**Hand-over note: rectifier module for the 48 V power shelf**

The customer runs mobile-network sites from our 48 V shelf with batteries on the bus. He needs a plug-in, fan-cooled rectifier module for three-phase mains without neutral, and expects 10,000 a year.

- **Power:** at least 5 kW a module. The batteries need 43 to 57 V. Mains is 400 V nominal and wanders from 360 to 480 V.
- **Heat:** no more than 500 W lost at full load, in room air of 0 to 40 °C. Modules stand side by side, so air can only enter at the front and leave at the rear.
- **The bay is fixed:** it takes a case 86 wide, 224 high and 362 mm deep, at 88.9 mm pitch. The front may overlap the shelf 20 mm below the bay and 3 mm above. The cabinet door leaves 40 mm in front of the case.
- **Connectors, our own drawer type:** seen from behind, four 2.5 mm mains pins (9.5 x 8.6 mm apart) at upper left. At lower right are two 7.2 mm output pins 23.5 mm apart, two precharge and two data pins. They take up to 150 N to part. The bay's floor has a catch edge 32 mm behind the panel.
- **Swapping:** one technician, bare hands, shelf live. Under 9 kg. A module that isn't fully home must deliver nothing; burnt contacts are his main complaint today.
- **Touch:** no 12 mm finger may reach mains.
- **Service:** fans wear out first. He wants to change them on site without taking out a circuit board.
- **Cost:** 450 euros ex works.

We are power-supply assemblers. Final assembly is by hand with ordinary screwdrivers, and our solder line takes boards up to 360 x 250 mm.

The designer's answer:

## What the bay and the mains demand

I rate the module at 5.8 kW, which leaves margin over 5 kW. At 48 V that is 5,800 / 48 = 121 A, and this current sizes every output conductor. With an estimated efficiency of 94%, the mains current at 360 V is 6,170 / (1.73 x 360) = 9.9 A; I size the input for 12 A.

At 480 V the mains peaks at 679 V, so a boost stage needs a link above that. I choose 800 V, split into two stacked 400 V halves. Electrolytics of 450 V and transistors of 600 V then suffice, while a two-level stage would put the full 800 V across each transistor. A resonant full bridge hangs on each half.

If a link capacitor shorts, the precharge resistors can limit the current, but they don't part the link from the mains. The other half may then charge toward 679 V and burst its 450 V capacitors. Three latching relays between the mains fuses and the filter therefore break all phases, precharge resistors included, once the halves differ by 100 V. If only two phases were broken, each open contact would hold the full 480 V, and the relays are rated 440 V. With three it holds 480 / 1.73 = 277 V.

The mechanical loads are the 150 N pull and the module's own weight.

## Two boards face to face

One board of 325 x 216 mm offers 70,200 mm². The sinks, wound parts and larger capacitors alone cover more than 50,000 mm², before connectors, control and insulation distances. One board is too small.

Two boards back to back in the middle would leave less than 42 mm on each side, and the link capacitors are 50 mm high. So each board stands against a side wall, with its parts facing inward. The faces are 70 mm apart, and tall parts stand opposite low ones: a 24.6 mm boost choke faces a 37.9 mm transformer, which leaves 7.5 mm.

The input board carries everything from the mains to the link. The converter board carries the bridges and the 48 V side. Both fit the solder line. A steel shield 0.91 mm thick parts the mains filter from the converter.

## A case of two trays

A closed extruded tube would force both boards in from one end, with their parts already interleaved. Two folded trays let each board be screwed down in the open, and they close sideways. The seam lies 57.8 mm from the wide tray's side, and the narrow tray's edges are joggled under it.

At 10,000 a year a progressive die pays, and galvanised sheet needs no paint; both serve the cost aim. The sheet is 1.21 mm thick. Going to 2 mm would add about 0.244 m² x 0.79 mm x 7.85 = 1.5 kg and use up the whole mass margin. Screws in the outer faces are countersunk, because the case fills its bay.

## Moving the heat out

One 80 mm fan would sweep little more than a third of the 224 mm height, so two stand one above the other behind the panel. An 80 mm frame is the largest standard one in the 83.6 mm between the walls. About 33 mm between the fans and the first sinks lets the air spread.

I expect 70 m³/h. That gives 370 W / (0.0194 m³/s x 1.2 x 1,005) = 16 K of air rise. The 117 main rear vents open 7,160 mm², less a few per cent that the shield's flange covers.

The 32 power semiconductors sit on eight equal sinks, four on each. One extrusion, sawn to 58 mm and drilled, costs less than three special sinks, and each sheds 28 to 32 W.

## Parting mains from 48 V

Four transformers on ETD 49 cores carry a quarter of the output each. Two primaries in series share a 400 V bridge, so each sees 200 V. With 15 turns on a 16.3 mm leg, the flux is highest at 58 V out and 83 kHz. The primary then sees 58 x 15 / 4 = 218 V, which gives 218 / (4 x 15 x 209 mm² x 83 kHz) = 0.21 T, well below the 0.35 T or so at which hot ferrite saturates.

The primary is triple-insulated litz, so its own jacket is the reinforced insulation. Polyester films lie over the sinks where they come near wound parts of the other board. A film behind each main board parts its solder ends from the steel.

## Carrying 121 A to the plug

The output bars are copper, 16 x 3.04 mm, standing on edge: 121 / 48.6 = 2.5 A/mm². The 7.2 mm pins carry 3.0 A/mm². Stamped legs go straight into plated slots, so the bars need no bends or screws. The output housing is PPS, because it holds the pins while the bars are soldered at 250 °C.

## No current unless the module is home

The pins differ in reach. Earth leads the phases by 3 mm, the precharge pins lead the power pins by 3.5 mm, and the data pins come last.

That alone doesn't stop a loaded module from being pulled. A sprung steel latch therefore drops 5 mm behind the shelf's edge, and a flag on it closes a switch that enables the bridges. The switch opens when the claw has risen about 1.5 mm, long before it lets go.

A fixed handle deep enough for fingers would use most of the 40 mm before the door. Mine folds flush into the panel. Swinging it out 90° presses the latch free and leaves 18 mm for the fingers, or about 17 mm at the ball plunger. A captive thumb screw locks it.

## A front unit that comes off

Panel, handle, latch, fans and indicator board form one unit on a steel carrier. Four side screws release it, and its leads let it come 100 mm forward. A moulded lattice, about three quarters open, keeps the slack of these leads away from the live parts behind.

The panel is moulded in flame-retardant PC-ABS, with its grille, bearings and bosses in one piece. The handle is die-cast zinc, since it needs thin walls, a tapped hole and pressed pins.

## Bought parts and order of assembly

Fans, semiconductors, capacitors, fuses, relays, ball plunger, switches and standard fasteners are bought.

1. Clinch the standoffs into the trays, set the rivets and stick in the films.
2. Wind the chokes and transformers; bolt the semiconductors to their sinks in a jig.
3. Solder and test both boards; the test leaves the mains relays closed. Lay the input board in its tray, add the lattice and the film over its sinks, screw it down and fit the shield.
4. Screw the converter board into its tray and stick the film on its output sinks.
5. Plug the link lead, close the trays and screw them. Plug the signal lead through the open front.
6. Build the front unit, plug its three leads, slide it in and fix it with four screws.

## Check against the brief

- **Power, 5 kW:** designed for 5.8 kW at 48 V; at 43 V, 121 A still gives 5.2 kW; to be tested hot.
- **Output, 43 to 57 V:** designed for 42 to 58 V; to be tested.
- **Mains, 360 to 480 V:** the 800 V link clears the 679 V peak; to be tested at both ends.
- **Loss, 500 W:** estimated at 370 W, of which the semiconductors are 236 W; to be tested.
- **Air, 0 to 40 °C:** to be tested, with the airflow.
- **Bay and overlap:** met. The case is 86 x 224 x 362 mm. The panel is 88 mm wide and overlaps 18 mm below and 2 mm above.
- **Door, 40 mm:** met, 27.6 mm at the loosened lock screw with the handle folded.
- **Connectors and catch edge:** pin sizes and pitches met; mating to be tested in a shelf.
- **Mass, 9 kg:** estimated at 7.5 kg; to be weighed.
- **Pull, 150 N:** to be tested. The handle's bar sees about 65 MPa at its plunger hole. If the inner bearings carried everything, the panel would see 75 / (3 x 6.1) = 4 MPa. The panel's screws and the carrier have yet to be worked out before release.
- **Bare hands, live shelf:** thumb screw and handle need no tool; to be tried on a live shelf.
- **Nothing delivered unless home:** to be tested in a shelf; by its travel, the latch switch opens while the claw still holds.
- **Finger, 12 mm:** met with the front unit on. Front slots are 6.4 mm wide, the widest rear vent 7.4 mm, and the mains cells 7.8 x 7.2 mm. With it off, the lattice has a notch 12.8 mm wide at the link plug and ends about 42 mm below the roof, so the link's discharge time must be worked out and marked on the case.
- **Fans on site:** met; the main boards stay in their trays, and the indicator board stays screwed to the front unit.
- **Solder line:** met, 325 x 216 mm.
- **Ordinary screwdrivers:** missed at two places. The M4 earth nut needs a 7 mm nut driver, and the front unit's pressed parts, such as the handle's pins, need a small press; our line must have both.
- **Cost, 450 euros:** not costed; the parts list must be priced first. The unpainted trays, the single sink extrusion and the standard fans serve it.

Some weak spots stay open. All fuses are soldered, so a blown one means a factory repair. So does an opened mains relay, since its coil is fed from the link and can't close it again; a hard knock in transit might open one too. Packed modules need a drop test, and if a relay opens, its coil needs a feed that doesn't pass the relays. The customer must still say whether factory repairs suit him. Before release, a test with a shorted link capacitor at 480 V must show that these relays open in time. The 18 mm grip is tight for a gloved hand, and thick bare fingers may not fit either; if the trial shows that, the handle needs longer arms.

design.py (build123d, millimetres) builds the pieces and their assembly, and ends with product, the parts list, where each made piece names the folder of its shop programs. Its other words: bodies: what moves as one, the first standing still; joins: how the copies of a body hold; joints: a tree, each at 0 in the pose drawn; holds_by: the pair that keeps a setting, or hand, or load; stops: copies that meet at the end of a range; followers: pushed along until they touch; springs: their two ends; order: each copy with the way it comes from, and how far; show: about six seconds of the product at work; stands: false if it is held, hung or bolted down; mounted: what a wall, door or bench holds; part_of: the larger machine; yearly: how many are made in a year; spec: the ratings, loads, sizes and flows of such a product; drives: what moves each axis; tools: tool points with their payload; harnesses: wires and cables with their ends, holds and runs, cut to length. Part 1 of 4:

FILE: design.py
"""Hot-plug telecom rectifier module: three-phase 400 V in, 48 V 5,800 W out."""

import math
from collections import namedtuple
from itertools import accumulate

from build123d import *


# ---- Case. x across, y from the rear face forward, u up from the middle of the case.
CASE_W, CASE_H, CASE_D, CASE_MID = 86, 224, 362, 130
SHEET = 1.21  # inside bend radius: one thickness
SIDE, TOP, BEND = CASE_W / 2, CASE_H / 2, 2 * SHEET
CORNER_GAP, RELIEF = 0.2, 1.5
SEAM_X, SEAM_GAP, SEAM_CORNER = 14.8, 0.1, 2
JOGGLE_ANGLE = 30
JOGGLE_RUN = SHEET / math.tan(math.radians(JOGGLE_ANGLE))
JOGGLE_BLEND = 1.5 * SHEET * math.tan(math.radians(JOGGLE_ANGLE / 2))
JOGGLE_X = SEAM_X + SEAM_GAP + JOGGLE_BLEND
JOGGLE_END = JOGGLE_X + JOGGLE_RUN + JOGGLE_BLEND
LAP_X, LAP_Y = 5, 6  # the narrow half's lap under roof and floor
REAR_LAP_X, REAR_LAP_U = 12, 108
EAR_W = 10
SEAM_TAB_U, SEAM_TAB_W, SEAM_TAB_L, SEAM_TAB_PLAY = (-33, 34.5), 9.4, 1.2, 0.35
SEAM_NOTCH_X = 16.65  # at the middle of the joggle's slope
SEAM_SCREW_X, SEAM_SCREW_U = 9.6, (-47.25, 47.25)
REAR_LAP_GAPS = list(zip([-REAR_LAP_U] + [u + EAR_W / 2 for u in SEAM_SCREW_U], [u - EAR_W / 2 for u in SEAM_SCREW_U] + [REAR_LAP_U]))
LAP_SCREW_Y = (30, 180, 320)
SHIELD_SCREW_X, SHIELD_SCREW_U = -8, (-71.5, -33, 34.5, 75)
RIVET_X, RIVET_U, RIVET_D, RIVET_HEAD, RIVET_SINK = 1.7, 104.5, 3.2, 6.4, 0.7
RIVET_HOLE, RIVET_MOUTH = RIVET_D + 0.1, RIVET_HEAD + 0.4
CSK_D, CSK_HOLE = 5.6, 4.2
M3_CLEAR, M3_PITCH, WASHER_T = 3.4, 0.5, 0.5
COLLAR_H = 1.0
NUT_HOLE, NUT_ENTRY = 4.2, 0.3  # of M3 self-clinching nuts
CASE_NUT, FAN_NUT = dict(body=5.6, high=1.4, shank=0.6), dict(body=6.3, high=1.5, shank=0.9)
CLINCH_RING = (4.3, 0.5)  # the knurl or head that bites into the sheet, drawn small and without the groove that the sheet flows into
CASE_SCREW_L = 5
BRIDGE_Y, BRIDGE_L, BRIDGE_W, BRIDGE_H = 344, 18, 6, 1.5

# ---- Rear vents and windows
VENT, VENT_PITCH, VENT_X, VENT_ROWS = (5.1, 12), (6.6, 13.5), 35.1, 16
WIDE_VENT_ROWS = 4 * [range(13)] + [(0, 1, 3, 4, 6, 9, 11, 12), (1, 3, 4, 6, 7, 8, 9, 11, 12), (1, 2, 3, 5, 6, 7, 8, 9, 10, 12, 13, 14)]
NARROW_VENT_ROWS = 3 * [range(4, VENT_ROWS)]
VENT_U = [(row - (VENT_ROWS - 1) / 2) * VENT_PITCH[1] for row in range(VENT_ROWS)]
WIDE_VENTS = [(-VENT_X + k * VENT_PITCH[0], VENT_U[row]) for k, rows in enumerate(WIDE_VENT_ROWS) for row in rows]
NARROW_VENTS = [(VENT_X - k * VENT_PITCH[0], VENT_U[row]) for k, rows in enumerate(NARROW_VENT_ROWS) for row in rows]
SLOT, SLOT_PITCH = (2.6, 7.5), (4.5, 9)
WIDE_SLOTS = (
    [(-VENT_X + k * SLOT_PITCH[0], u) for k in range(5) for u in (72, 106.2)]
    + [(-0.9, u) for u in (*SHIELD_SCREW_U[:3], 72, 81, 90)]
    + [(9.8, first + k * SLOT_PITCH[1]) for first, count in ((-103.4, 6), (-36, 9), (58.4, 6)) for k in range(count)]
)
NARROW_SLOTS = [(22.8 + k * SLOT_PITCH[0], -101) for k in range(4)]
SLIT, SLITS = (2, 6.5), [(-8.8, -6.5), (-8.8, 8)]
ROUND_VENT, ROUND_VENTS = 7.4, [(-9.9, 92.2), (-9.9, 101.2)]
AC_WINDOW, AC_X, AC_U = (22.5, 23), -27.5, 89.3
DC_WINDOW_X, DC_WINDOW_U = 38.6, (-95.5, -54.6)

# ---- Filter shield
SHIELD_T, SHIELD_X = 0.91, -3.55
SHIELD_U, SHIELD_FLANGE_U, SHIELD_WALL_U = (-95, 80), -76.5, -35
SHIELD_FLANGE_X, SHIELD_EAR_X = -7.7, -12
SHIELD_EARS = [(u, EAR_W) for u in SHIELD_SCREW_U] + [(0, 24)]
SHIELD_WALL_Y, SHIELD_FOOT_Y = 52, 41
SHIELD_END_Y = 104
SHIELD_FOOT_SCREWS, DRIVER_HOLE = [(45.5, -14), (45.5, 55)], 6.5
SHIELD_VENT, SHIELD_VENT_PITCH, SHIELD_VENT_X, SHIELD_VENT_U = (4.1, 8.5), (5.5, 10), -26.9, -27.5
SHIELD_VENTS = [(SHIELD_VENT_X + column * SHIELD_VENT_PITCH[0], SHIELD_VENT_U + row * SHIELD_VENT_PITCH[1]) for column in range(4) for row in range(11)]

# ---- Main boards, on clinched standoffs (y, u)
BOARD_Y, BOARD_U, BOARD_T, STANDOFF_H, STANDOFF_D = (6, 331), 108, 2.0, 6, 4.2
BLIND_THREAD, BLIND_BORE = 3.2, 4.5  # of a blind M3 x 6 standoff; no screw enters one by more than 3.1
BOARD_X = SIDE - STANDOFF_H - BOARD_T
BOARD_HOLE, WIRE_HOLE, LEAD_OUT, BOARD_CORNER = 3.2, 2.0, 1.5, 2
LEAD_L = BOARD_T + LEAD_OUT
WIRE_BEND = 1.2  # radius of a bent contact or lead, in diameters
OPEN_STANDOFFS = [(326, 103), (165, 103), (256.5, -103), (13, -47)]
INPUT_BLIND, FENCE_SCREWS = [(120, -103), (181, -54)], [(326, -103), (326, -10)]
CONVERTER_BLIND = [(12, 103), (210, 87), (326, 103), (326, 15.5), (310, -103), (200, -103), (199, -7), (78, 30)]
EARTH_STUD, EARTH_STUD_D, EARTH_NOTCH, EARTH_PAD, RING_T = (50, 103), 4, (43, 78, 95), (36, 103.5), 0.8
LATCH_NOTCH = (319, BOARD_Y[1], 93)
STANDOFF_HOLE, EARTH_STUD_HOLE = STANDOFF_D, EARTH_STUD_D
LINER_T, LINER_HOLE, PAD_D, PAD_T = 0.4, 4.5, 12, 5
INPUT_PADS, CONVERTER_PADS = [(255, -46), (230, 80)], [(250, -7), (125, -7)]

# ---- Mains inlet: the maker's own drawer connector. Heights are above the board.
INLET_Y, INLET_W, INLET_H, INLET_FLOOR, INLET_LIP = (0.5, 20), 21.5, 18.3, 3, 2.7
INLET_CELL, INLET_PITCH, INLET_ROWS, INLET_LEGS = (7.8, 7.2), 9.5, (4.8, 13.4), (24.5, 32.5)
INLET_PIN, INLET_KEY, APRON_T = 2.5, (2.2, 3), 2.5
EARTH_PIN = dict(d=INLET_PIN, tip=3, leg=INLET_LEGS[0], high=INLET_ROWS[0], nose=0.4)  # it mates first
SHORT_PHASE_PIN, LONG_PHASE_PIN = (dict(d=INLET_PIN, tip=6, leg=leg, high=high, nose=0.7) for leg, high in zip(INLET_LEGS, INLET_ROWS))
INLET_SCREW, INLET_FOOT = (14, 104), 4  # the foot's rim round its screw
INLET_FOOT_HOLE = (INLET_SCREW[0], INLET_SCREW[1] - AC_U)
CONTACT_COVER = 0.9  # both housings are moulded over their contacts; a rib round each bend takes the mating force

# ---- Output plug: the maker's own drawer connector
PLUG_U, PLUG_W, PLUG_H, PLUG_R, PLUG_WALL, PLUG_LIP = -73.4, 38, 19, 5, 1.6, 3
PLUG_Y, PLUG_FLOOR, PLUG_TUBE_Y, PLUG_TUBE_WALL, PLUG_LEAD_IN = (2.6, 23), 3, 35.5, 1.5, 0.8
PLUG_EAR_Y, PLUG_EAR_U, PLUG_EAR_W, FOOT_T = 31, 23.5, 8.5, 3
POWER_PIN, POWER_PITCH, POWER_TIP, POWER_SHANK, POWER_NOSE = 7.2, 23.5, 9, 9, 0.6
PLUG_KEY, PLUG_KEY_PITCH = 2.4, 13
PLUS_END, MINUS_END, POWER_EDGE = 38, 48, 0.3  # the shoulders that the bars bear on
POWER_GROOVE, POWER_TAIL, POWER_PRESS = (26, 28), 3.8, 0.04  # the housing fills the groove; the tail is pressed into the bar and soldered
PRECHARGE_PIN = dict(d=1.6, tip=5.5, leg=26, high=6, nose=0.4)  # 2.3 Ohm x 31 uF is 0.07 ms; at 0.5 m/s it leads the power pins by 7 ms
DATA_PIN = dict(d=1.0, tip=12, leg=30, high=14, nose=0.2)
PRECHARGE_AT, DATA_AT = (-0.8, 5), (0.4, 4.2)  # below the plug's middle
SPARE_WAYS = [(-3, 12), (-5, 12)]
PLUG_SCREWS = [(PLUG_EAR_Y, PLUG_U + side * PLUG_EAR_U) for side in (1, -1)]

# ---- Bars: 3.04 copper, 3.3 and 2.5 A/mm2 at 121 A. Their legs stand in plated slots, which leave 0.18 a side across and 0.55 along
BAR_T, RAIL_W, OUTPUT_BAR_W, BAR_LEG, BAR_SLOT, BAR_CORNER = 3.04, 12, 16, 4.6, (7.6, 3.4), 0.8
OUTPUT_LEGS = [-36 + 9.3 * k for k in range(4)]  # from the plug's middle
RAIL_L, RAIL_LIFT, RAIL_PITCH = 200, 1, 47
RAIL_LEGS = [k * RAIL_PITCH for k in range(-2, 3)]
RAIL_BAR = dict(start=-RAIL_L / 2, end=RAIL_L / 2, wide=RAIL_W, lift=RAIL_LIFT, legs=RAIL_LEGS)
PLUS_BAR, MINUS_BAR = (
    dict(start=OUTPUT_LEGS[0] - BAR_LEG / 2, end=pole + OUTPUT_BAR_W / 2, wide=OUTPUT_BAR_W, lift=(PLUG_H - OUTPUT_BAR_W) / 2, legs=OUTPUT_LEGS, pin=pole)
    for pole in (-POWER_PITCH / 2, POWER_PITCH / 2)
)
OUTPUT_FUSE, FUSE_TAG, FUSE_SLOT = (14.3, 23), (1, 9.5), (1.4, 10.6)  # two in parallel, in the minus lead

# ---- Heat sink with four TO-247 packages, back to back
SINK_L, SINK_H, SINK_W, SPINE, SINK_SOLE = 58, 58, 34, 6, 4.6  # the narrow sole keeps 3.2 from the packages' lands
FINS, FIN_T, FIN_PITCH = 6, 1.6, 5.8
SINK_SCREW, SINK_TAP, DEVICE_X = 25, 9, 11.5
TO247, TO247_LIFT, TO247_HOLE_H, TO247_PITCH, TO247_LEAD = (15.9, 5, 21), 4, 18.85, 5.45, 2.7
INSULATOR = (20, 1, 24)
DEVICE_Y = SPINE / 2 + INSULATOR[1]
SENSOR, SENSOR_REACH, SENSED_SINKS = (4, 9), 8, (0, 3)  # thermistors on the boost sink and the bridge sink that the air reaches last
SENSOR_TURNS, SENSOR_GLUE = (0, 45), (196, -80, 1.4)  # the bridge's lead dives to its board and is glued there, away from the link capacitors

# ---- Films on the sinks that reach across to the other board: along the sinks, across their tops and down their fins
SINK_BARRIER, BOOST_BARRIER = dict(length=200, top=SINK_W, skirt=32), dict(length=196, top=20, skirt=32)

# ---- Four film capacitors lie flat beside each bridge and take its 6 to 7 A of ripple, at 166 to 284 kHz. With the link lead they
# resonate near 100 kHz, damped by the electrolytics, which carry 2.7 A each at most, the boost stage's ripple included
BRIDGE_BOX, BRIDGE_BOX_NECK, BRIDGE_BOX_WIRE = (31.5, 19, 9), 1.5, 0.8
BRIDGE_BOXES, BRIDGE_BOX_PITCH, BRIDGE_BOX_AHEAD, BRIDGE_BOX_U = 4, 21.5, 27, -8

# ---- Ferrite parts: ETD core halves to IEC 63093-6 on lying bobbins
# gap: between the centre legs. axis: above the board. row: where the leads enter the board. layers: radii from the tube outward.
Ferrite = namedtuple("Ferrite", "width high leg window depth gap bore flange length wall axis foot row layers leads")
Leads = namedtuple("Leads", "d end places beyond", defaults=[0])  # end: the flange that they pass; places: across and under the axis, on one side; beyond: past the row
CORE_CORNER, BAND_T, LEAD_PLAY, FOOT_OVER, DECK_EXTRA = 1, 0.2, 0.3, 1, 0.6

# Transformer, ETD 49, 15 : 4 turns; the gap leaves 70 uH. Two in series with 27 uH and 94 nF load each 400 V bridge:
# 58 V at 83 kHz, 48 V 121 A at 118 kHz, 42 V 121 A at 142 kHz. The two bridges run a quarter period apart,
# which leaves 9 to 21 A of ripple for nine output capacitors of 3.3 A each.
# The primary's litz is triple-insulated: its jacket is the reinforced insulation to secondary and core, and stays on down to the board.
# Its ends run on past the bobbin's foot, so that their bare lands lie over 8 from the secondary, which the flange's slots leave open.
# Each winding has two layers, so that it ends at the flange where it starts. With the run-out, 8 + 7 turns of two wires in hand
# take 31.5 of the 32.4 between the flanges, and 2 + 2 turns of six bundles take 30.6.
PRIMARY_WIRE, SECONDARY_BUNDLE, LAYER_TAPE, BARRIER_TAPE, WRAP_TAPE = 1.75, 1.7, 0.1, 0.3, 0.3
PRIMARY_ENDS, SECONDARY_ENDS = Leads(PRIMARY_WIRE, -1, [(2.65, 11.2), (5.75, 11.2)], beyond=5), Leads(3, 1, [(3.5, 15.1), (9, 12.7)])
TRANSFORMER = Ferrite(
    width=48.7, high=24.7, leg=16.3, window=37, depth=18.1, gap=1,
    bore=17, flange=35.7, length=35.2, wall=1.4, axis=20, foot=31, row=21,
    layers=list(accumulate((9.9, 2 * PRIMARY_WIRE + LAYER_TAPE, BARRIER_TAPE, 2 * SECONDARY_BUNDLE + LAYER_TAPE, WRAP_TAPE))),
    leads=(PRIMARY_ENDS, SECONDARY_ENDS),
)

# Resonant choke, ETD 39, 21 turns, 25 uH. Two ferrite discs part its gap in three, which keeps the stray field out of the winding.
GAP_SPACER, GAP_DISC, GAP_DISCS = 1.2, 6, 2
RESONANT_ENDS = Leads(2.1, -1, [(4.5, 9.3)])
RESONANT = Ferrite(
    width=39.1, high=19.8, leg=12.5, window=30.1, depth=14.6, gap=GAP_DISCS * (GAP_DISC + GAP_SPACER) + GAP_SPACER,
    bore=13, flange=28.9, length=28.2, wall=1.2, axis=16.5, foot=24, row=17,
    layers=(7.7, 12.2, 12.35), leads=(RESONANT_ENDS,),
)

# Auxiliary flyback, ETD 29, 70 : 7 : 7 turns, 1.9 mH: primary, safe 12 V, and 12 V for the mains side.
# Each flange carries the two leads of one winding only; 6.7 of it lie between the primary's, at 310 V rms.
AUXILIARY_LEAD, AUXILIARY_DROP = 0.8, 7.2
AUXILIARY = Ferrite(
    width=29.8, high=15.8, leg=9.5, window=22.7, depth=11, gap=0.2,
    bore=10, flange=21.7, length=21.2, wall=1.3, axis=12.5, foot=20, row=13,
    layers=(6.3, 8.6, 9.6, 10.5, 10.7),
    leads=[Leads(AUXILIARY_LEAD, end, [(x, AUXILIARY_DROP)]) for end, x in ((-1, 3.8), (1, 5.6))],
)
# The bias winding stands up to 1000 V from the primary. Its ends leave the coil's side in their triple jacket, clear of the bobbin,
# and enter the board 8.5 from the primary's lands. Ends: across, and under the axis.
BIAS_WIRE, BIAS_ENDS = 0.9, [(-15.5, 5.8), (-13, 7.4)]
BIAS_ROW = AUXILIARY.length / 2 - AUXILIARY.wall - BIAS_WIRE

# ---- Ring chokes: cores are outside, bore, height
BOOST_CORE, FILTER_CORE, OUTPUT_CORE, CORE_EDGE = (47, 24, 18), (36, 23, 15), (33, 20, 14), 1.5
BOOST_BUILD, FILTER_BUILD, OUTPUT_BUILD = 2.5, 2, 3.5
FILTER_COIL_L, WINDING_GAP, SEPARATOR_T = 14, 1.5, 2
BASE_T, BOOST_BASE, CHOKE_BASE, BASE_HOLE, OUTPUT_BASE_HOLE = 1.6, 48, 42, 2.1, 2.4
BOOST_WIRE, FILTER_WIRE, OUTPUT_WIRE = 1.7, 1.65, 2  # the windings' own ends pass the bases and are soldered into the board
CRADLE_D, CRADLE_H, CRADLE_WALL, CHOKE_WRAP = 41, 7, 1.6, 0.4
BOOST_ENDS = [(side * (BOOST_CORE[0] + BOOST_CORE[1]) / 4, 0) for side in (1, -1)]
END_CIRCLE, END_PITCH, END_STEP = (OUTPUT_CORE[0] + OUTPUT_CORE[1]) / 4, 3.4, 17
FILTER_ENDS, OUTPUT_ENDS = (
    [(r * math.cos(math.radians(a)), r * math.sin(math.radians(a))) for r, a in places]
    for places in (
        [(END_CIRCLE, 120 * k + side * 22) for k in range(3) for side in (-1, 1)],
        [(END_CIRCLE + side * END_PITCH / 2, middle + (k - 1.5) * END_STEP) for middle in (60, 300) for k in range(4) for side in (-1, 1)],
    )
)
POTTING_D, POTTING_H = BOOST_CORE[1] - 2 * BOOST_BUILD, 12
BOOST_BASE_HOLES = [(BASE_HOLE, at) for at in BOOST_ENDS] + [(POTTING_D, (0, 0))]
FILTER_BASE_HOLES, OUTPUT_BASE_HOLES = [(BASE_HOLE, at) for at in FILTER_ENDS], [(OUTPUT_BASE_HOLE, at) for at in OUTPUT_ENDS]

# ---- Control card on an angled two-row header, and the leads between the boards (y, u)
CARD, CARD_PIN_H, CARD_HOLE = (48, 29, 1.6), 4, 1.0
HEADER_PITCH, HEADER_COLUMNS, HEADER_PIN = 2.54, 16, 0.64
CARD_PINS = [((k - (HEADER_COLUMNS - 1) / 2) * HEADER_PITCH, y) for k in range(HEADER_COLUMNS) for y in (0, HEADER_PITCH)]
INPUT_POWER_HEADER, CONVERTER_POWER_HEADER = (308, -86), (311, -26)
POWER_HEADER_PEG, POWER_HEADER_PEGS = 3, (3.2, 21.7)  # of a Mega-Fit 2 x 3 header: ahead of its middle, and apart
HEADER_Y = 326.5
INPUT_LINK_HEADER, CONVERTER_LINK_HEADER, LAMP_HEADER = (HEADER_Y, 56), (HEADER_Y, 76), (HEADER_Y, -69)
FAN_HEADERS = [(HEADER_Y, 3), (HEADER_Y, 40)]
SENSOR_HEADERS = [(181, 22), (192, -101)]

# ---- Lead fence: a lattice across the plenum, three quarters open. The front unit's leads lie before it, all that is live behind it
FENCE_Y, FENCE_WEB, FENCE_PITCH, FENCE_COLUMNS, FENCE_ROWS = (319.5, 322), 1.6, (14.4, 12.7), range(-5, 7), 5
FENCE_FOOT, FENCE_NOTCH_ROWS = 3.5, 2  # the rim round a screw; the notch takes the latch of the link plug
FENCE_U = [CONVERTER_POWER_HEADER[1] + k * FENCE_PITCH[0] for k in FENCE_COLUMNS]
FENCE_L, FENCE_H = len(FENCE_U) * FENCE_PITCH[0] + FENCE_WEB, FENCE_ROWS * FENCE_PITCH[1] + FENCE_WEB

# ---- Pin-outs from pin 1 on: net, colour, amps
LINK_WIRES = [("LINK+", "red", 4.3), ("LINK0", "white", 4.3), ("LINK-", "black", 4.3)]  # in each of the plug's two rows
FUSED_LINK = {"LINK+": "BRIDGE+", "LINK-": "BRIDGE-"}  # on the input board, behind the link fuses
SIGNAL_WIRES = [("+12V", "red", 1.5), ("GND", "black", 1.5), ("REPORT", "white", 0.01), ("COMMAND", "green", 0.01), ("READY", "yellow", 0.01), ("ENABLE", "blue", 0.01)]
LAMP_WIRES = [("+12V", "red", 0.1), ("GND", "black", 0.1), ("DATA", "white", 0.01), ("CLOCK", "green", 0.01), ("STROBE", "yellow", 0.01), ("MANUAL", "blue", 0.01)]
FAN_WIRES = [[("GND", "black", 0.6), (f"FAN{k}", "red", 0.6), (f"TACH{k}", "yellow", 0.01), ("SPEED", "blue", 0.01)] for k in (1, 2)]

# ---- Front unit. Seen from the front: x to the right, y up from the panel's lower edge, z out from the case's front edge.
PANEL_W, PANEL_H, PANEL_D, PANEL_R, PANEL_WALL, PANEL_FACE, DRAFT = 88, 244, 10, 2.5, 2.4, 2.4, 1
PANEL_IN = PANEL_D - PANEL_FACE
EDGE_R, WINDOW_R, ROOT_R = 0.8, 0.6, 0.5  # of the moulded pieces: outer edges, openings, inside corners
GRILLE_Y, GRILLE_H, GRILLE_R, GRILLE_SLOTS, GRILLE_PITCH, GRILLE_BAR, MIDDLE_BAR = 145.5, 165, 4, 9, 8.8, 2.4, 4.5
GRILLE_W, GRILLE_D = GRILLE_SLOTS * GRILLE_PITCH - GRILLE_BAR, 6.5
GRILLE_BARS = [((k - GRILLE_SLOTS / 2) * GRILLE_PITCH, 0) for k in range(1, GRILLE_SLOTS)]
HUB_D, HUB_BLEND = 30, 6
BADGE_D, BADGE_PLAY, BADGE_SEAT, BADGE_RIM, BADGE_DOME = 21.5, 0.25, 0.8, 1, 1
LAMPS, LAMP_Y, LAMP_PITCH, LAMP_D = 10, 49, 5, 2.6
TICK_Y, TICK_W, TICK_H, TICK_GROWTH, TICK_DEPTH = 52, 4, 0.6, 0.2, 0.3
LENS_WEB, LENS_FLANGE, PIPE_REACH, PIPE_PLAY = 1.4, (51, 8), 3.8, 0.3
LAMP_X = [(k - (LAMPS - 1) / 2) * LAMP_PITCH for k in range(LAMPS)]
LENS, LENS_Y, STATUS_X = (48, 5.6), 37.7, (-14.5, 0, 14.5)
LENS_H, LENS_PLAY, LENS_HOLLOW = 2, 0.4, (45, 2.6)
SWITCH_Y, SWITCH_WINDOW, SWITCH_BODY, SWITCH_SCREW_X, SWITCH_TRAVEL = 21, (14, 10.5), (17, 13, 5), 11.7, 8
KNOB, KNOB_IN, KNOB_OUT, SWITCH_SCREW_HEAD, M2_CLEAR = (4.5, 9.5), 3, 4, 3.8, 2.2
RECESS_X, ISLAND_X, ISLAND_Y, RECESS_TOP, RECESS_FLOOR = 41.9, 29.9, 9.5, 37.8, 2.6
HANDLE_X, ARM_W, BAR_H, HANDLE_TOP, HANDLE_T, HANDLE_SWING = 41.3, 10.7, 8.5, 36, 7, 90
HANDLE_BACK = PANEL_D - HANDLE_T
HANDLE_WALL, HANDLE_HOLLOW_TOP, CORE_DRAFT, PIVOT_CORE = 2, 26.5, 2, 2.7
PIVOT_Y, PIVOT_Z, PIVOT_D, PIVOT_L = 30, PANEL_D - HANDLE_T / 2, 3, 20
PIVOT_SEAT, PIVOT_BORE, PIVOT_BORE_X, PIVOT_SUNK = PIVOT_D - 0.03, PIVOT_D + 0.2, 23.5, 0.2
PIVOT_WALL = 1.6  # of the bearings inside the panel, which the pins enter by 6
CAM_W, FINGER_R, FINGER_Z = 3.4, 1.8, 0.5  # the finger that frees the latch
HEEL, CAM_SLOT_Y = (0.65, 1.3), 18.6
PLUNGER, PLUNGER_COLLAR, PLUNGER_BALL, PLUNGER_STROKE = (4.05, 4.4), (4.6, 0.6), 3, 0.8  # the detent of the folded handle
PLUNGER_SEAT, PLUNGER_DRILL, PLUNGER_BOSS, DETENT_NOTCH = (4, 4.8), (3.8, 5.3), 7, (4, 0.9)
PLUNGER_Y = BAR_H - HANDLE_T / 2 * math.tan(math.radians(DRAFT))
LOCK_AT, LOCK_TRAVEL, LOCK_WAIST = (34.5, 4.6), 4.2, 3
LOCK_D, LOCK_PITCH, LOCK_THREAD = 4, 0.7, 3.5
LOCK_WEB, LOCK_BOSS = 2.2, 8.5
LOCK_NECK = LOCK_TRAVEL + LOCK_WEB  # unscrewed, its thread spins free in the relief behind the handle's web, a pitch clear of the insert
LOCK_STEM, LOCK_HEAD, LOCK_WELL, LOCK_SEAT = (5, 8), (6.5, 6), 6, HANDLE_BACK + LOCK_NECK
LOCK_TOP = LOCK_STEM[1] + LOCK_HEAD[1]
LOCK_CHAMFER, LOCK_SLOT = 0.6, (0.8, 1.2)
INSERT_D, INSERT_L, LOCK_BORE, LOCK_CORE, PILOT_EXTRA = 5, 4, 5, 3.1, 0.5
PANEL_BOSSES = [(-23, 24.5), (23, 24.5), (0, GRILLE_Y), (-25, 234), (25, 234)]
INDICATOR_BOSSES = [(-22, 56), (22, 56)]
PANEL_BOSS, INDICATOR_BOSS, INSERT_BOSS = (6, 2.3), (4.8, 1.75), 8.5  # outside and pilot hole
INDICATOR_T, INDICATOR_UPPER, INDICATOR_LOWER = 1.6, (26.5, 33.5, 60), (18, 13)  # half widths and heights
INDICATOR_Z = PANEL_IN - SWITCH_BODY[2] - INDICATOR_T
INDICATOR_HEADER, INDICATOR_HOLE = (8, 55), 2.4
FAN, FAN_T, FAN_HOLES, FAN_BORE, FAN_HUB, FAN_BLADES, FAN_RPM = 80, 25, 71.5, 77, 36, 7, 7000  # standard 80 mm frame
FAN_Y = [GRILLE_Y + side * 44.5 for side in (1, -1)]
FAN_FLANGE, FAN_STRUT, FAN_HOLE, FAN_POST = 4, (4, 3), 4.3, 7.5
FAN_LEAD = (-24, 36.5)  # where the wires leave the frame, on the side away from the mains
GUARD_WIRE, GUARD_RINGS = 1.6, (38, 50, 62, 74)  # it keeps the leads' service loops out of the rotor
FAN_SCREWS = [(i * FAN_HOLES / 2, y + j * FAN_HOLES / 2) for y in FAN_Y for i in (-1, 1) for j in (-1, 1)]
CARRIER_PLAY, EAR_TIP, EAR_TIP_ANGLE = 0.2, 4, 30  # the ears' tips are bent in, and lead the front unit into the case
CARRIER_X, CARRIER_U, CARRIER_EAR_END, CARRIER_RELIEF = SIDE - SHEET - CARRIER_PLAY, 109.3, 5.5, 2.2
TONGUE_W, TONGUE_END = 56, 10  # it shuts the panel's back under the case
CARRIER_EARS = (8.4, 12)  # widths between the fans, and where the handle pulls
CARRIER_BORE, CARRIER_HOLES, HEADER_WINDOW = 76, [(3.2, PANEL_BOSSES), (6, INDICATOR_BOSSES), (NUT_HOLE, FAN_SCREWS)], (16, 8.5)
CARRIER_SCREWS = {-1: [(355, GRILLE_Y), (350, 27)], 1: [(355, GRILLE_Y), (350, 54)]}  # by side of the case: y, z

# ---- Latch: a rocker that hooks through the narrow half's floor; its outline is about the pivot, forward and up
LATCH_X, LATCH_T, LATCH_PIVOT, LATCH_PLAY, LATCH_SWING = 32, 2.28, (351, 26), 0.3, 19
LATCH_MID, CAM_X = LATCH_X + LATCH_T / 2, LATCH_X + CAM_W / 2
SPRING_SEAT, SPRING_H, LATCH_BACK = -6.2, 19, -11.2
LATCH_HOLE, LATCH_NIB, LATCH_CORNER = STANDOFF_D + 0.2, 3, 0.6
LATCH_TOP, LATCH_FLAG, FLAG_LOW = 23, -18, 17  # the flag presses the latch switch
LATCH_OUTLINE = [
    (13.6, 0.5), (6, 0.5), (4, 3.5), (SPRING_SEAT, 11), (SPRING_SEAT, LATCH_TOP),
    (LATCH_FLAG, LATCH_TOP), (LATCH_FLAG, FLAG_LOW), (LATCH_BACK, FLAG_LOW), (LATCH_BACK, 1.5),
    (-30.5, -2.5), (-30.5, -7.6), (-21.2, -13), (-19.2, -13), (-22.6, -7), (4, -5), (13.6, -2.5),
]  # the claw's face is undercut, so that a pull draws it down; its back is a lead-in of 30 degrees
LATCH_STOP = (LATCH_PIVOT[0] + LATCH_BACK - STANDOFF_D / 2, LATCH_PIVOT[1] + 9)
POST_H, LATCH_FLANGE_Y, LATCH_FLANGE_TOP, LATCH_SLOT_W = 4, 333.5, 39, 5
LATCH_SLOT_X, LATCH_SLOT_Y = (LATCH_MID - LATCH_SLOT_W / 2, LATCH_MID + LATCH_SLOT_W / 2), LATCH_NOTCH[0]
SPRING_D, SPRING_WIRE, SPRING_FREE, SPRING_COLLAR = 5, 0.5, 20, 2.6
SPRING_Y, SPRING_Z = LATCH_PIVOT[0] + SPRING_SEAT, LATCH_PIVOT[1] + SPRING_H
SPRING_L = CASE_D - SHEET - SPRING_Y

# ---- Latch switch: the bridges run only while it is closed. The claw drops only once the module is home,
# and the switch opens when the handle has lifted the claw by 1.5 of its 5
DETECTOR, DETECTOR_AT = (7, 7, 4), (330.5, -83)  # its body, and the middle of its front face
FEELER_D, FEELER_L, FEELER_H, FEELER_PLAY = 2, 7, BOARD_X - LATCH_MID, 0.1
FEELER_STROKE, FEELER_PRESSED = 4, 2.5  # it closes at 1
FEELER_OUT = LATCH_PIVOT[0] + LATCH_FLAG - DETECTOR_AT[0]


def row(count, pitch, y=0):
    return [((k - (count - 1) / 2) * pitch, y) for k in range(count)]


def both_sides(ends):
    """Where a winding's leads pass the flange, from left to right."""
    return sorted((side * x, -under) for x, under in ends.places for side in (-1, 1))


def lead_holes(unit):
    return [(ends.d + LEAD_PLAY, (x, -ends.end * (unit.row + ends.beyond))) for ends in unit.leads for x, _ in both_sides(ends)]


def pattern(d, places):
    return [(d, at) for at in places]


# ---- What stands on the main boards. Footprints: size (a slot has two) and place of each hole, about the part's own origin.
FOOTPRINTS = {
    **dict.fromkeys(("Fuse", "Link fuse", "Auxiliary fuse"), pattern(1.3, row(2, 36))),
    "Varistor": pattern(1.3, row(2, 10)),
    "Surge arrester": pattern(1.1, row(2, 7.5)),
    "X capacitor": pattern(1.1, row(2, 22.5)),
    "Y capacitor": pattern(0.9, row(2, 10)),
    **dict.fromkeys(("Relay", "Mains relay"), pattern(1.3, [(x, y) for x in (-12.5, 7.5, 12.5) for y in (-3.75, 3.75)])),
    "Inrush resistor": pattern(1.1, row(2, 7.5)),
    "Gate transformer": pattern(0.9, [(x, -7.5) for x in (-7.5, -5, 5, 7.5)] + row(2, 10, 7.5)),
    "Current transformer": pattern(1.3, row(2, 7.5, -7.5) + row(2, 7.5, 7.5)),
    "Link capacitor": pattern(2.0, row(2, 10)),
    "Bridge capacitor": pattern(1.0, row(2, 27.5)),
    "Resonant capacitor": pattern(1.1, row(2, 22.5)),
    "Output capacitor": pattern(1.1, row(2, 7.5)),
    "Film capacitor": pattern(1.3, row(2, 37.5)),
    "Bypass capacitor": pattern(1.1, row(2, 15)),
    "Output fuse": pattern(FUSE_SLOT, row(2, OUTPUT_FUSE[1] + FUSE_TAG[0])),
    "Rail bar": pattern(BAR_SLOT, [(x, 0) for x in RAIL_LEGS]),
    "card": pattern(CARD_HOLE, CARD_PINS),
    "latch switch": pattern(1.0, [(-DETECTOR[0] / 2, y) for y in (-2.5, 2.5)]),
    "inlet": pattern(INLET_PIN + LEAD_PLAY, [(x, side * INLET_PITCH / 2) for x in INLET_LEGS for side in (1, -1)]),
    "sink": pattern(1.6, [(i * DEVICE_X - j * x, j * (DEVICE_Y + TO247_LEAD)) for j in (-1, 1) for i in (-1, 1) for x, _ in row(3, TO247_PITCH)]),
    "transformer": lead_holes(TRANSFORMER),
    "resonant choke": lead_holes(RESONANT),
    "auxiliary transformer": lead_holes(AUXILIARY) + pattern(BIAS_WIRE + LEAD_PLAY, [(x, BIAS_ROW) for x, _ in BIAS_ENDS]),
    "boost choke": pattern(BOOST_WIRE + LEAD_PLAY, BOOST_ENDS),
    "filter choke": pattern(FILTER_WIRE + LEAD_PLAY, FILTER_ENDS),
    "output choke": pattern(OUTPUT_WIRE + LEAD_PLAY, OUTPUT_ENDS),
}
BOOST_SINK = [(d, (x, y)) for d, (x, y) in FOOTPRINTS["sink"] if y < 0 or abs(x) != DEVICE_X]  # its diodes block 800 V, and have no middle lead

PHASE_Y, BRIDGE_AT, RECTIFIER_Y, ISOLATING_Y, RAIL_U = (150, 212, 274), (166, 274), (174, 246), 112, (72, 102)
BRIDGE_U, TANK_OFFSET, COUPLER_U, TRANSFORMER_PITCH, OUTPUT_CAN_PITCH, OUTPUT_CAN_ROW = -46, -54, -84, 54, (20, 22), 3
LINK_CAN, LINK_CAN_PITCH, BEAD, BEAD_TOP = (35, 50), 37, (15, 7), 48
OUTPUT_CAN, OUTPUT_BEAD, BYPASS_BOX = (18, 31.5), (16, 3), (18, 7, 12.5)
CAPACITOR_PAD, PAD_BACK, PAD_LIFT = (8, 4), 3, 10.5
BARRIER_Y = (ISOLATING_Y + RECTIFIER_Y[1]) / 2
INPUT_PARTS = {
    "inlet": [(0, AC_U, 0)],
    "Fuse": [(y, 37, 270) for y in (19.5, 27.5, 35.5)],
    "Varistor": [(y, -95, 90) for y in (62, 70, 78)],
    "Surge arrester": [(92, -100, 0)],
    "X capacitor": [(y, -83, 90) for y in (15.5, 31.5, 47.5)] + [(119, u, 0) for u in (-46, -62, -78)] + [(106, u, 0) for u in (46, 30, 14)],
    "Y capacitor": [(13.5, u, 180) for u in (75.5, 70, 64.5)] + [(y, -93, 270) for y in (111, 120, 129)],
    "filter choke": [(82, -62, 60), (95, -17, 150)],
    "Mains relay": [(23, u, 0) for u in (6, -10, -26)],
    "Relay": [(74, u, 0) for u in (46, 14)],
    "Inrush resistor": [(78.5, 30, 0), (65, -1.5, 180)],
    "Auxiliary fuse": [(192, 94, 0)],
    "Link fuse": [(y, -48, 270) for y in (313, 303)],
    "auxiliary transformer": [(296, 86, 90)],
    "boost choke": [(y, 40, 90) for y in PHASE_Y],
    "sink": [(y, -7, 0) for y in PHASE_Y],
    "Link capacitor": [(164 + LINK_CAN_PITCH * k, -85, 90) for k in range(4)],
    "card": [(84, 62, 0)],
}
CONVERTER_PARTS = {
    "Rail bar": [(RECTIFIER_Y[0], u, 0) for u in RAIL_U],
    "sink": [(y, BRIDGE_U, 0) for y in BRIDGE_AT] + [(y, sum(RAIL_U) / 2, 0) for y in (*RECTIFIER_Y, ISOLATING_Y)],
    "Bridge capacitor": [(y + BRIDGE_BOX_AHEAD - k * BRIDGE_BOX_PITCH, BRIDGE_BOX_U, 90) for y in BRIDGE_AT for k in range(BRIDGE_BOXES)],
    "resonant choke": [(y + TANK_OFFSET, BRIDGE_U, 0) for y in BRIDGE_AT],
    "Resonant capacitor": [(y + TANK_OFFSET, u, 0) for y in BRIDGE_AT for u in (-72, -81.5)],
    "Current transformer": [(y - 32, COUPLER_U, 0) for y in BRIDGE_AT],
    "Gate transformer": [(y + side * DEVICE_X, COUPLER_U, 0) for y in BRIDGE_AT for side in (-1, 1)],
    "transformer": [(118 + TRANSFORMER_PITCH * k, 40, 0) for k in range(4)],
    "Output capacitor": [(17 + OUTPUT_CAN_PITCH[0] * i, 40.5 + OUTPUT_CAN_PITCH[1] * j, 0) for j in range(OUTPUT_CAN_ROW) for i in range(OUTPUT_CAN_ROW)],
    "Film capacitor": [(33, 15, 0)],
    "output choke": [(28, -12, 0)],
    "Output fuse": [(y, -30, 90) for y in (61, 76.5)],
    "Y capacitor": [(14, -39, 0)],
    "Bypass capacitor": [(17, u, 0) for u in (-49, -97.5)],
    "card": [(303, 90, 0)],
    "latch switch": [(*DETECTOR_AT, 0)],
}

# ---- Frames
CASE = Pos(0, 0, CASE_MID)
FRONT = Plane((0, CASE_D, 0), x_dir=(-1, 0, 0), z_dir=(0, 1, 0)).location
INPUT = Plane((-BOARD_X, 0, CASE_MID), x_dir=(0, 1, 0), z_dir=(1, 0, 0)).location
CONVERTER = Plane((BOARD_X, 0, CASE_MID), x_dir=(0, 1, 0), z_dir=(-1, 0, 0)).location  # its second axis points down
ON_BASE = (Align.CENTER, Align.CENTER, Align.MIN)
HANGING = (Align.CENTER, Align.CENTER, Align.MAX)
CUT = Mode.SUBTRACT


def facing(at, way):
    return Plane(at, z_dir=way).location


# Screw seats on the outside of the case, about its middle
SEAM_SEATS = [facing((SEAM_SCREW_X, 0, u), (0, -1, 0)) for u in SEAM_SCREW_U]
SHIELD_SEATS = [facing((SHIELD_SCREW_X, 0, u), (0, -1, 0)) for u in SHIELD_SCREW_U]
LAP_SEATS = [facing((SEAM_SCREW_X, y, side * TOP), (0, 0, side)) for side in (1, -1) for y in LAP_SCREW_Y]
CARRIER_SEATS = {side: [facing((side * SIDE, y, z - CASE_MID), (side, 0, 0)) for y, z in spots] for side, spots in CARRIER_SCREWS.items()}
RIVET_SEATS = [facing((RIVET_X, 0, side * RIVET_U), (0, -1, 0)) for side in (1, -1)]
PLUNGER_PLACE = facing((0, PLUNGER_Y, PIVOT_Z), (0, 1, 0))
INPUT_FEET = [INLET_SCREW, *SHIELD_FOOT_SCREWS, *FENCE_SCREWS]
INPUT_STANDOFFS = OPEN_STANDOFFS + INPUT_BLIND + INPUT_FEET
CONVERTER_STANDOFFS = CONVERTER_BLIND + PLUG_SCREWS


# ======== Shapes that several pieces share


def block(x, y, z):
    """A box between two values on each axis."""
    x, y, z = sorted(x), sorted(y), sorted(z)
    return Solid.make_box(x[1] - x[0], y[1] - y[0], z[1] - z[0], Plane((x[0], y[0], z[0])))


def folded(points, t=SHEET):
    """The section of a sheet whose middle follows the points, bent at an inside radius of one thickness."""
    with BuildSketch() as section:
        with BuildLine():
            FilletPolyline(*points, radius=1.5 * t)
        trace(line_width=t)
    return section.sketch


def turned(*profile):
    """A body of revolution about z, from (radius, z) corners."""
    with BuildPart() as body:
        with BuildSketch(Plane.XZ):
            Polygon(*profile, align=None)
        revolve(axis=Axis.Z)
    return body.part


def tube(outside, bore, length, start=0):
    with BuildPart() as body:
        with BuildSketch(Plane.XY.offset(start)):
            Circle(outside / 2)
            Circle(bore / 2, mode=CUT)
        extrude(amount=length)
    return body.part


def round_blank(d, high):
    with BuildPart() as blank:
        Cylinder(d / 2, high, align=ON_BASE)
    return blank.part


def bent_wire(d, start, corner, end):
    with BuildPart() as wire:
        with BuildLine():
            FilletPolyline(start, corner, end, radius=WIRE_BEND * d)
        with BuildSketch(Plane(start, z_dir=Vector(corner) - start)):
            Circle(d / 2)
        sweep()
    return wire.part


def pocket(mouth, depth, draft, floor_radius=ROOT_R):
    """The room of a moulded pocket: drafted from its mouth, and rounded at its floor."""
    inward = Axis((0, 0, 0), mouth.faces()[0].normal_at())
    with BuildPart() as room:
        extrude(mouth, amount=depth, taper=draft)
        fillet(room.edges().group_by(inward, tol_digits=3)[-1], floor_radius)
    return room.part


def countersink():
    """A coined seat for an M3 countersunk head, below z = 0."""
    return turned((0, 0), (0, -SHEET), (CSK_HOLE / 2, -SHEET), (CSK_HOLE / 2, (CSK_HOLE - CSK_D) / 2), (CSK_D / 2, 0))


def fan_guide(side, depth):
    """The hump of a lanced bridge, standing on a side wall at that depth under its outer face."""
    foot, crest = side * (SIDE - depth), side * (SIDE - depth - BRIDGE_H)
    start, end = BRIDGE_Y - BRIDGE_L / 2, BRIDGE_Y + BRIDGE_L / 2
    with BuildPart() as hump:
        with BuildSketch(*[Plane.XY.offset(z - CASE_MID) for z in FAN_Y]):
            Polygon((foot, start), (crest, start + BRIDGE_H), (crest, end - BRIDGE_H), (foot, end), align=None)
        extrude(amount=BRIDGE_W / 2, both=True)
    return hump.part


def tray(side, roof_edge, rear_edge, standoffs):
    """A case half: side wall, roof, floor and rear wall. The edges are (x, depth under the outer face) toward the seam."""
    wall, skin = side * (SIDE - SHEET / 2), SHEET / 2
    flat = side * (SIDE - BEND - CORNER_GAP)
    roof = [(wall, TOP - skin)] + [(x, TOP - skin - depth) for x, depth in roof_edge]
    with BuildPart() as half:
        extrude(Plane.XZ.offset(-CASE_D) * folded(roof[::-1] + [(x, -u) for x, u in roof]), amount=CASE_D - SHEET - CORNER_GAP, dir=(0, -1, 0))
        add(block((flat, side * SIDE), (0, BEND + CORNER_GAP), (-TOP, TOP)), mode=CUT)
        with BuildPart():
            extrude(folded([(wall, BEND + CORNER_GAP), (wall, skin)] + [(x, skin + depth) for x, depth in rear_edge]), amount=TOP, both=True)
            for end in (1, -1):  # corner reliefs
                add(block((flat, side * SIDE), (0, 2 * BEND), (end * (TOP - BEND - CORNER_GAP), end * TOP)), mode=CUT)
        with Locations((0, CASE_D, -TOP)):  # a notch for the fan carrier's tongue
            Box(TONGUE_W + 2 * CORNER_GAP, 2 * (SHEET + CORNER_GAP), 3 * BEND, mode=CUT)
        add(fan_guide(side, SHEET))
        add(fan_guide(side, 0), mode=CUT)
        with BuildSketch(Plane.YZ.offset(wall)):
            with Locations(standoffs):
                Circle(STANDOFF_HOLE / 2)
        extrude(amount=SHEET, both=True, mode=CUT)
        with Locations(CARRIER_SEATS[side]):
            add(countersink(), mode=CUT)
    return half.part


def seam_corners(half, x):
    """The rear wall's upper and lower corner at the seam."""
    return [half.edges().sort_by_distance((x, SHEET / 2, end * TOP))[0] for end in (1, -1)]


# ======== Case


def make_wide_case_half():
    skin = SHEET / 2
    with BuildPart() as half:
        add(tray(-1, [(SEAM_X, 0)], [(SEAM_X, 0)], INPUT_STANDOFFS))
        fillet(seam_corners(half, SEAM_X), SEAM_CORNER)
        for end in (1, -1):  # ears from roof and floor, riveted behind the rear wall
            root = SHEET + BEND + skin
            add(block((RIVET_X - EAR_W / 2 - RELIEF, RIVET_X + EAR_W / 2 + RELIEF), (SHEET, root), (end * (TOP - SHEET), end * TOP)), mode=CUT)
            ear = folded([(root, end * (TOP - skin)), (SHEET + skin, end * (TOP - skin)), (SHEET + skin, end * (RIVET_U - EAR_W / 2))])
            extrude(Plane.YZ.offset(RIVET_X) * ear, amount=EAR_W / 2, both=True)
        for u in SEAM_TAB_U:  # tabs that locate the narrow half
            add(block((SEAM_X, SEAM_X + SEAM_TAB_L), (0, SHEET), (u - SEAM_TAB_W / 2, u + SEAM_TAB_W / 2)))
        with BuildSketch(Plane.XZ):
            for size, places in ((VENT, WIDE_VENTS), (SLOT, WIDE_SLOTS), (SLIT, SLITS), (AC_WINDOW, [(AC_X, AC_U)])):
                with Locations(places):
                    Rectangle(*size)
            with Locations(ROUND_VENTS):
                Circle(ROUND_VENT / 2)
        extrude(amount=-SHEET, mode=CUT)
        with Locations(SEAM_SEATS + SHIELD_SEATS + LAP_SEATS):
            add(countersink(), mode=CUT)
        with Locations(RIVET_SEATS):
            add(rivet_seat(), mode=CUT)
        with BuildSketch(Plane.YZ.offset(-SIDE)):
            with Locations(EARTH_STUD):
                Circle(EARTH_STUD_HOLE / 2)
        extrude(amount=SHEET, mode=CUT)
    return half.part


def rivet_seat():
    """A countersink in the rear wall and a plain hole in the ear behind it."""
    mouth, hole = RIVET_MOUTH / 2, RIVET_HOLE / 2
    return turned((0, 0), (0, -2 * SHEET), (hole, -2 * SHEET), (hole, -SHEET), (mouth - RIVET_SINK, -SHEET), (mouth - RIVET_SINK, -RIVET_SINK), (mouth, 0))

def make_narrow_case_half():
    joggle = [(JOGGLE_X + JOGGLE_RUN, 0), (JOGGLE_X, SHEET), (LAP_X, SHEET)]
    with BuildPart() as half:
        add(tray(1, joggle, joggle, CONVERTER_STANDOFFS))
        for end in (1, -1):  # the laps stop short of the corners
            add(block((0, JOGGLE_END), (0, LAP_Y), (end * REAR_LAP_U, end * TOP)), mode=CUT)
        fillet(seam_corners(half, JOGGLE_END), SEAM_CORNER)
        for span in REAR_LAP_GAPS:  # the rear lap keeps clear of the vents
            add(block((0, REAR_LAP_X), (0, BEND), span), mode=CUT)
        slope_y = 1.5 * SHEET - SHEET * (SEAM_NOTCH_X - JOGGLE_X) / JOGGLE_RUN
        with Locations([Pos(SEAM_NOTCH_X, slope_y, u) * Rot(0, 0, -JOGGLE_ANGLE) for u in SEAM_TAB_U]):  # notches for the wide half's tabs
            Box(EAR_W, EAR_W, SEAM_TAB_W + 2 * SEAM_TAB_PLAY, align=(Align.MAX, Align.CENTER, Align.CENTER), mode=CUT)
        add(block((0, DC_WINDOW_X), (0, BEND), DC_WINDOW_U), mode=CUT)
        with BuildSketch(Plane.XZ):
            for size, places in ((VENT, NARROW_VENTS), (SLOT, NARROW_SLOTS)):
                with Locations(places):
                    Rectangle(*size)
        extrude(amount=-SHEET, mode=CUT)
        with Locations(SEAM_SEATS + LAP_SEATS):
            Hole(NUT_HOLE / 2, 2 * SHEET)
        add(block(LATCH_SLOT_X, (LATCH_SLOT_Y, CASE_D), (-TOP, SHEET - TOP)), mode=CUT)
    return half.part


def make_filter_shield():
    skin = SHIELD_T / 2
    rear, foot, low, high = SHEET + skin, skin - BOARD_X, *SHIELD_U
    plate = (SHIELD_X - skin, SHIELD_X + skin)
    flat_from, flat_to = SHEET + 2 * SHIELD_T, SHIELD_WALL_Y - 1.5 * SHIELD_T
    with BuildPart() as shield:
        flange = folded([(SHIELD_FLANGE_X, rear), (SHIELD_X, rear), (SHIELD_X, flat_to - skin)], SHIELD_T)
        extrude(Plane.XY.offset(SHIELD_FLANGE_U) * flange, amount=high - SHIELD_FLANGE_U, dir=(0, 0, 1))
        wall = folded([(SHIELD_X, flat_from), (SHIELD_X, SHIELD_WALL_Y), (foot, SHIELD_WALL_Y), (foot, SHIELD_FOOT_Y)], SHIELD_T)
        extrude(Plane.XY.offset(SHIELD_WALL_U) * wall, amount=high - SHIELD_WALL_U, dir=(0, 0, 1))
        add(block(plate, (flat_from, SHIELD_END_Y), (low, SHIELD_WALL_U - RELIEF)))
        for u, width in SHIELD_EARS:
            add(block((SHIELD_EAR_X, SHIELD_FLANGE_X), (SHEET, SHEET + SHIELD_T), (u - width / 2, u + width / 2)))
        with Locations(SHIELD_SEATS):
            Hole(NUT_HOLE / 2, SHEET + SHIELD_T)
        with BuildSketch(Plane.XZ.offset(-SHIELD_WALL_Y)):
            with Locations(SHIELD_VENTS):
                Rectangle(*SHIELD_VENT)
        for x, d in ((foot, M3_CLEAR), (SHIELD_X, DRIVER_HOLE)):
            with BuildSketch(Plane.YZ.offset(x)):
                with Locations(SHIELD_FOOT_SCREWS):
                    Circle(d / 2)
        extrude(amount=SHIELD_T, both=True, mode=CUT)
    return shield.part


def board_outline(notch):
    """The notch clears the earth stud, or the latch."""
    start, end, low = notch
    with BuildSketch() as outline:
        with Locations((sum(BOARD_Y) / 2, 0)):
            Rectangle(BOARD_Y[1] - BOARD_Y[0], 2 * BOARD_U)
        with Locations((start, low)):
            Rectangle(end - start, BOARD_U - low, align=Align.MIN, mode=CUT)
        fillet(outline.vertices(), BOARD_CORNER)
    return outline.sketch


def liner(notch, standoffs):
    with BuildPart() as film:
        extrude(board_outline(notch), amount=LINER_T)
        with Locations(standoffs):
            Hole(LINER_HOLE / 2)
    return film.part


def make_input_liner():
    return liner(EARTH_NOTCH, INPUT_STANDOFFS)


def make_converter_liner():
    return liner(LATCH_NOTCH, [(y, -u) for y, u in CONVERTER_STANDOFFS])


def barrier(length, top, skirt):
    skin, side = LINER_T / 2, SINK_W / 2 + 1.5 * LINER_T
    with BuildPart() as film:
        extrude(Plane.YZ * folded([(SINK_W / 2 - top, skin), (side, skin), (side, -skirt)], LINER_T), amount=length / 2, both=True)
    return film.part


def make_sink_barrier():
    """It lies on the output's three heat sinks, and parts them from the mains side's chokes and board."""
    return barrier(**SINK_BARRIER)


def make_boost_barrier():
    """It lies on the three live boost sinks, and parts them from the transformers' cores, which belong to the output side."""
    return barrier(**BOOST_BARRIER)


def make_lead_fence():
    """x runs forward from the rear face, z up from the input board."""
    back, front = FENCE_Y
    wide, high = (pitch - FENCE_WEB for pitch in FENCE_PITCH)
    with BuildPart() as fence:
        with BuildSketch(Plane.YZ.offset(back)):
            with Locations(((FENCE_U[0] + FENCE_U[-1]) / 2, FENCE_H / 2)):
                Rectangle(FENCE_L, FENCE_H)
                with GridLocations(*FENCE_PITCH, len(FENCE_U), FENCE_ROWS):
                    RectangleRounded(wide, high, EDGE_R, mode=CUT)
            with Locations((CONVERTER_POWER_HEADER[1], FENCE_H)):
                RectangleRounded(wide, 2 * FENCE_NOTCH_ROWS * FENCE_PITCH[1], EDGE_R, mode=CUT)
        extrude(amount=front - back)
        for y, u in FENCE_SCREWS:
            add(housing_foot(back, y + FENCE_FOOT, u - FENCE_FOOT, u + FENCE_FOOT))
        with Locations(FENCE_SCREWS):
            Hole(M3_CLEAR / 2)
    return fence.part


def make_support_pad():
    return round_blank(PAD_D, PAD_T)


# ======== Boards


def part_holes(parts, up, footprints=FOOTPRINTS):
    """Size and place of each hole that a board's large parts need. up: 1 where the board's second axis points up."""
    holes = []
    for name, places in parts.items():
        own = footprints[name] + [(BOARD_HOLE, at) for at in row(2, 2 * SINK_SCREW) if name == "sink"]
        for y, u, turn in places:
            holes += [(size[::-1] if isinstance(size, tuple) and turn % 180 else size, Vector(y, up * u) + Vector(at).rotate(Axis.Z, turn)) for size, at in own]
    return holes


def drilled(outline, thickness, holes):
    with BuildPart() as board:
        with BuildSketch():
            add(outline)
            for size in dict.fromkeys(d for d, _ in holes):
                with Locations([at for d, at in holes if d == size]):
                    if isinstance(size, tuple):
                        SlotOverall(max(size), min(size), rotation=0 if size[0] > size[1] else 90, mode=CUT)
                    else:
                        Circle(size / 2, mode=CUT)
        extrude(amount=thickness)
    return board.part


def peg_holes(y, v):
    ahead, apart = POWER_HEADER_PEGS
    return [(POWER_HEADER_PEG, (y + ahead, v + side * apart / 2)) for side in (1, -1)]


def make_input_board():
    holes = part_holes(INPUT_PARTS, 1, FOOTPRINTS | {"sink": BOOST_SINK}) + pattern(BOARD_HOLE, INPUT_STANDOFFS) + [(WIRE_HOLE, EARTH_PAD)]
    return drilled(board_outline(EARTH_NOTCH), BOARD_T, holes + peg_holes(*INPUT_POWER_HEADER))


def bar_legs(end):
    return [(end + BAR_T / 2, leg - PLUG_U) for leg in OUTPUT_LEGS]


def contact_holes(pin, ways):
    return pin["d"] + LEAD_PLAY, [(pin["leg"], at - PLUG_U) for at in ways]


def make_converter_board():
    holes = part_holes(CONVERTER_PARTS, -1) + [(BOARD_HOLE, (y, -u)) for y, u in CONVERTER_STANDOFFS]
    holes += [(BAR_SLOT[::-1], at) for end in (PLUS_END, MINUS_END) for at in bar_legs(end)]
    holes += [(d, at) for d, spots in (contact_holes(PRECHARGE_PIN, PRECHARGE_AT), contact_holes(DATA_PIN, DATA_AT)) for at in spots]
    y, u = CONVERTER_POWER_HEADER
    return drilled(board_outline(LATCH_NOTCH), BOARD_T, holes + peg_holes(y, -u))


def card_outline():
    with BuildSketch() as outline:
        RectangleRounded(*CARD[:2], 1, align=(Align.CENTER, Align.MIN))
    return outline.sketch


def make_control_card():
    return drilled(card_outline(), CARD[2], [(CARD_HOLE, (x, CARD_PIN_H + y)) for x, y in CARD_PINS])
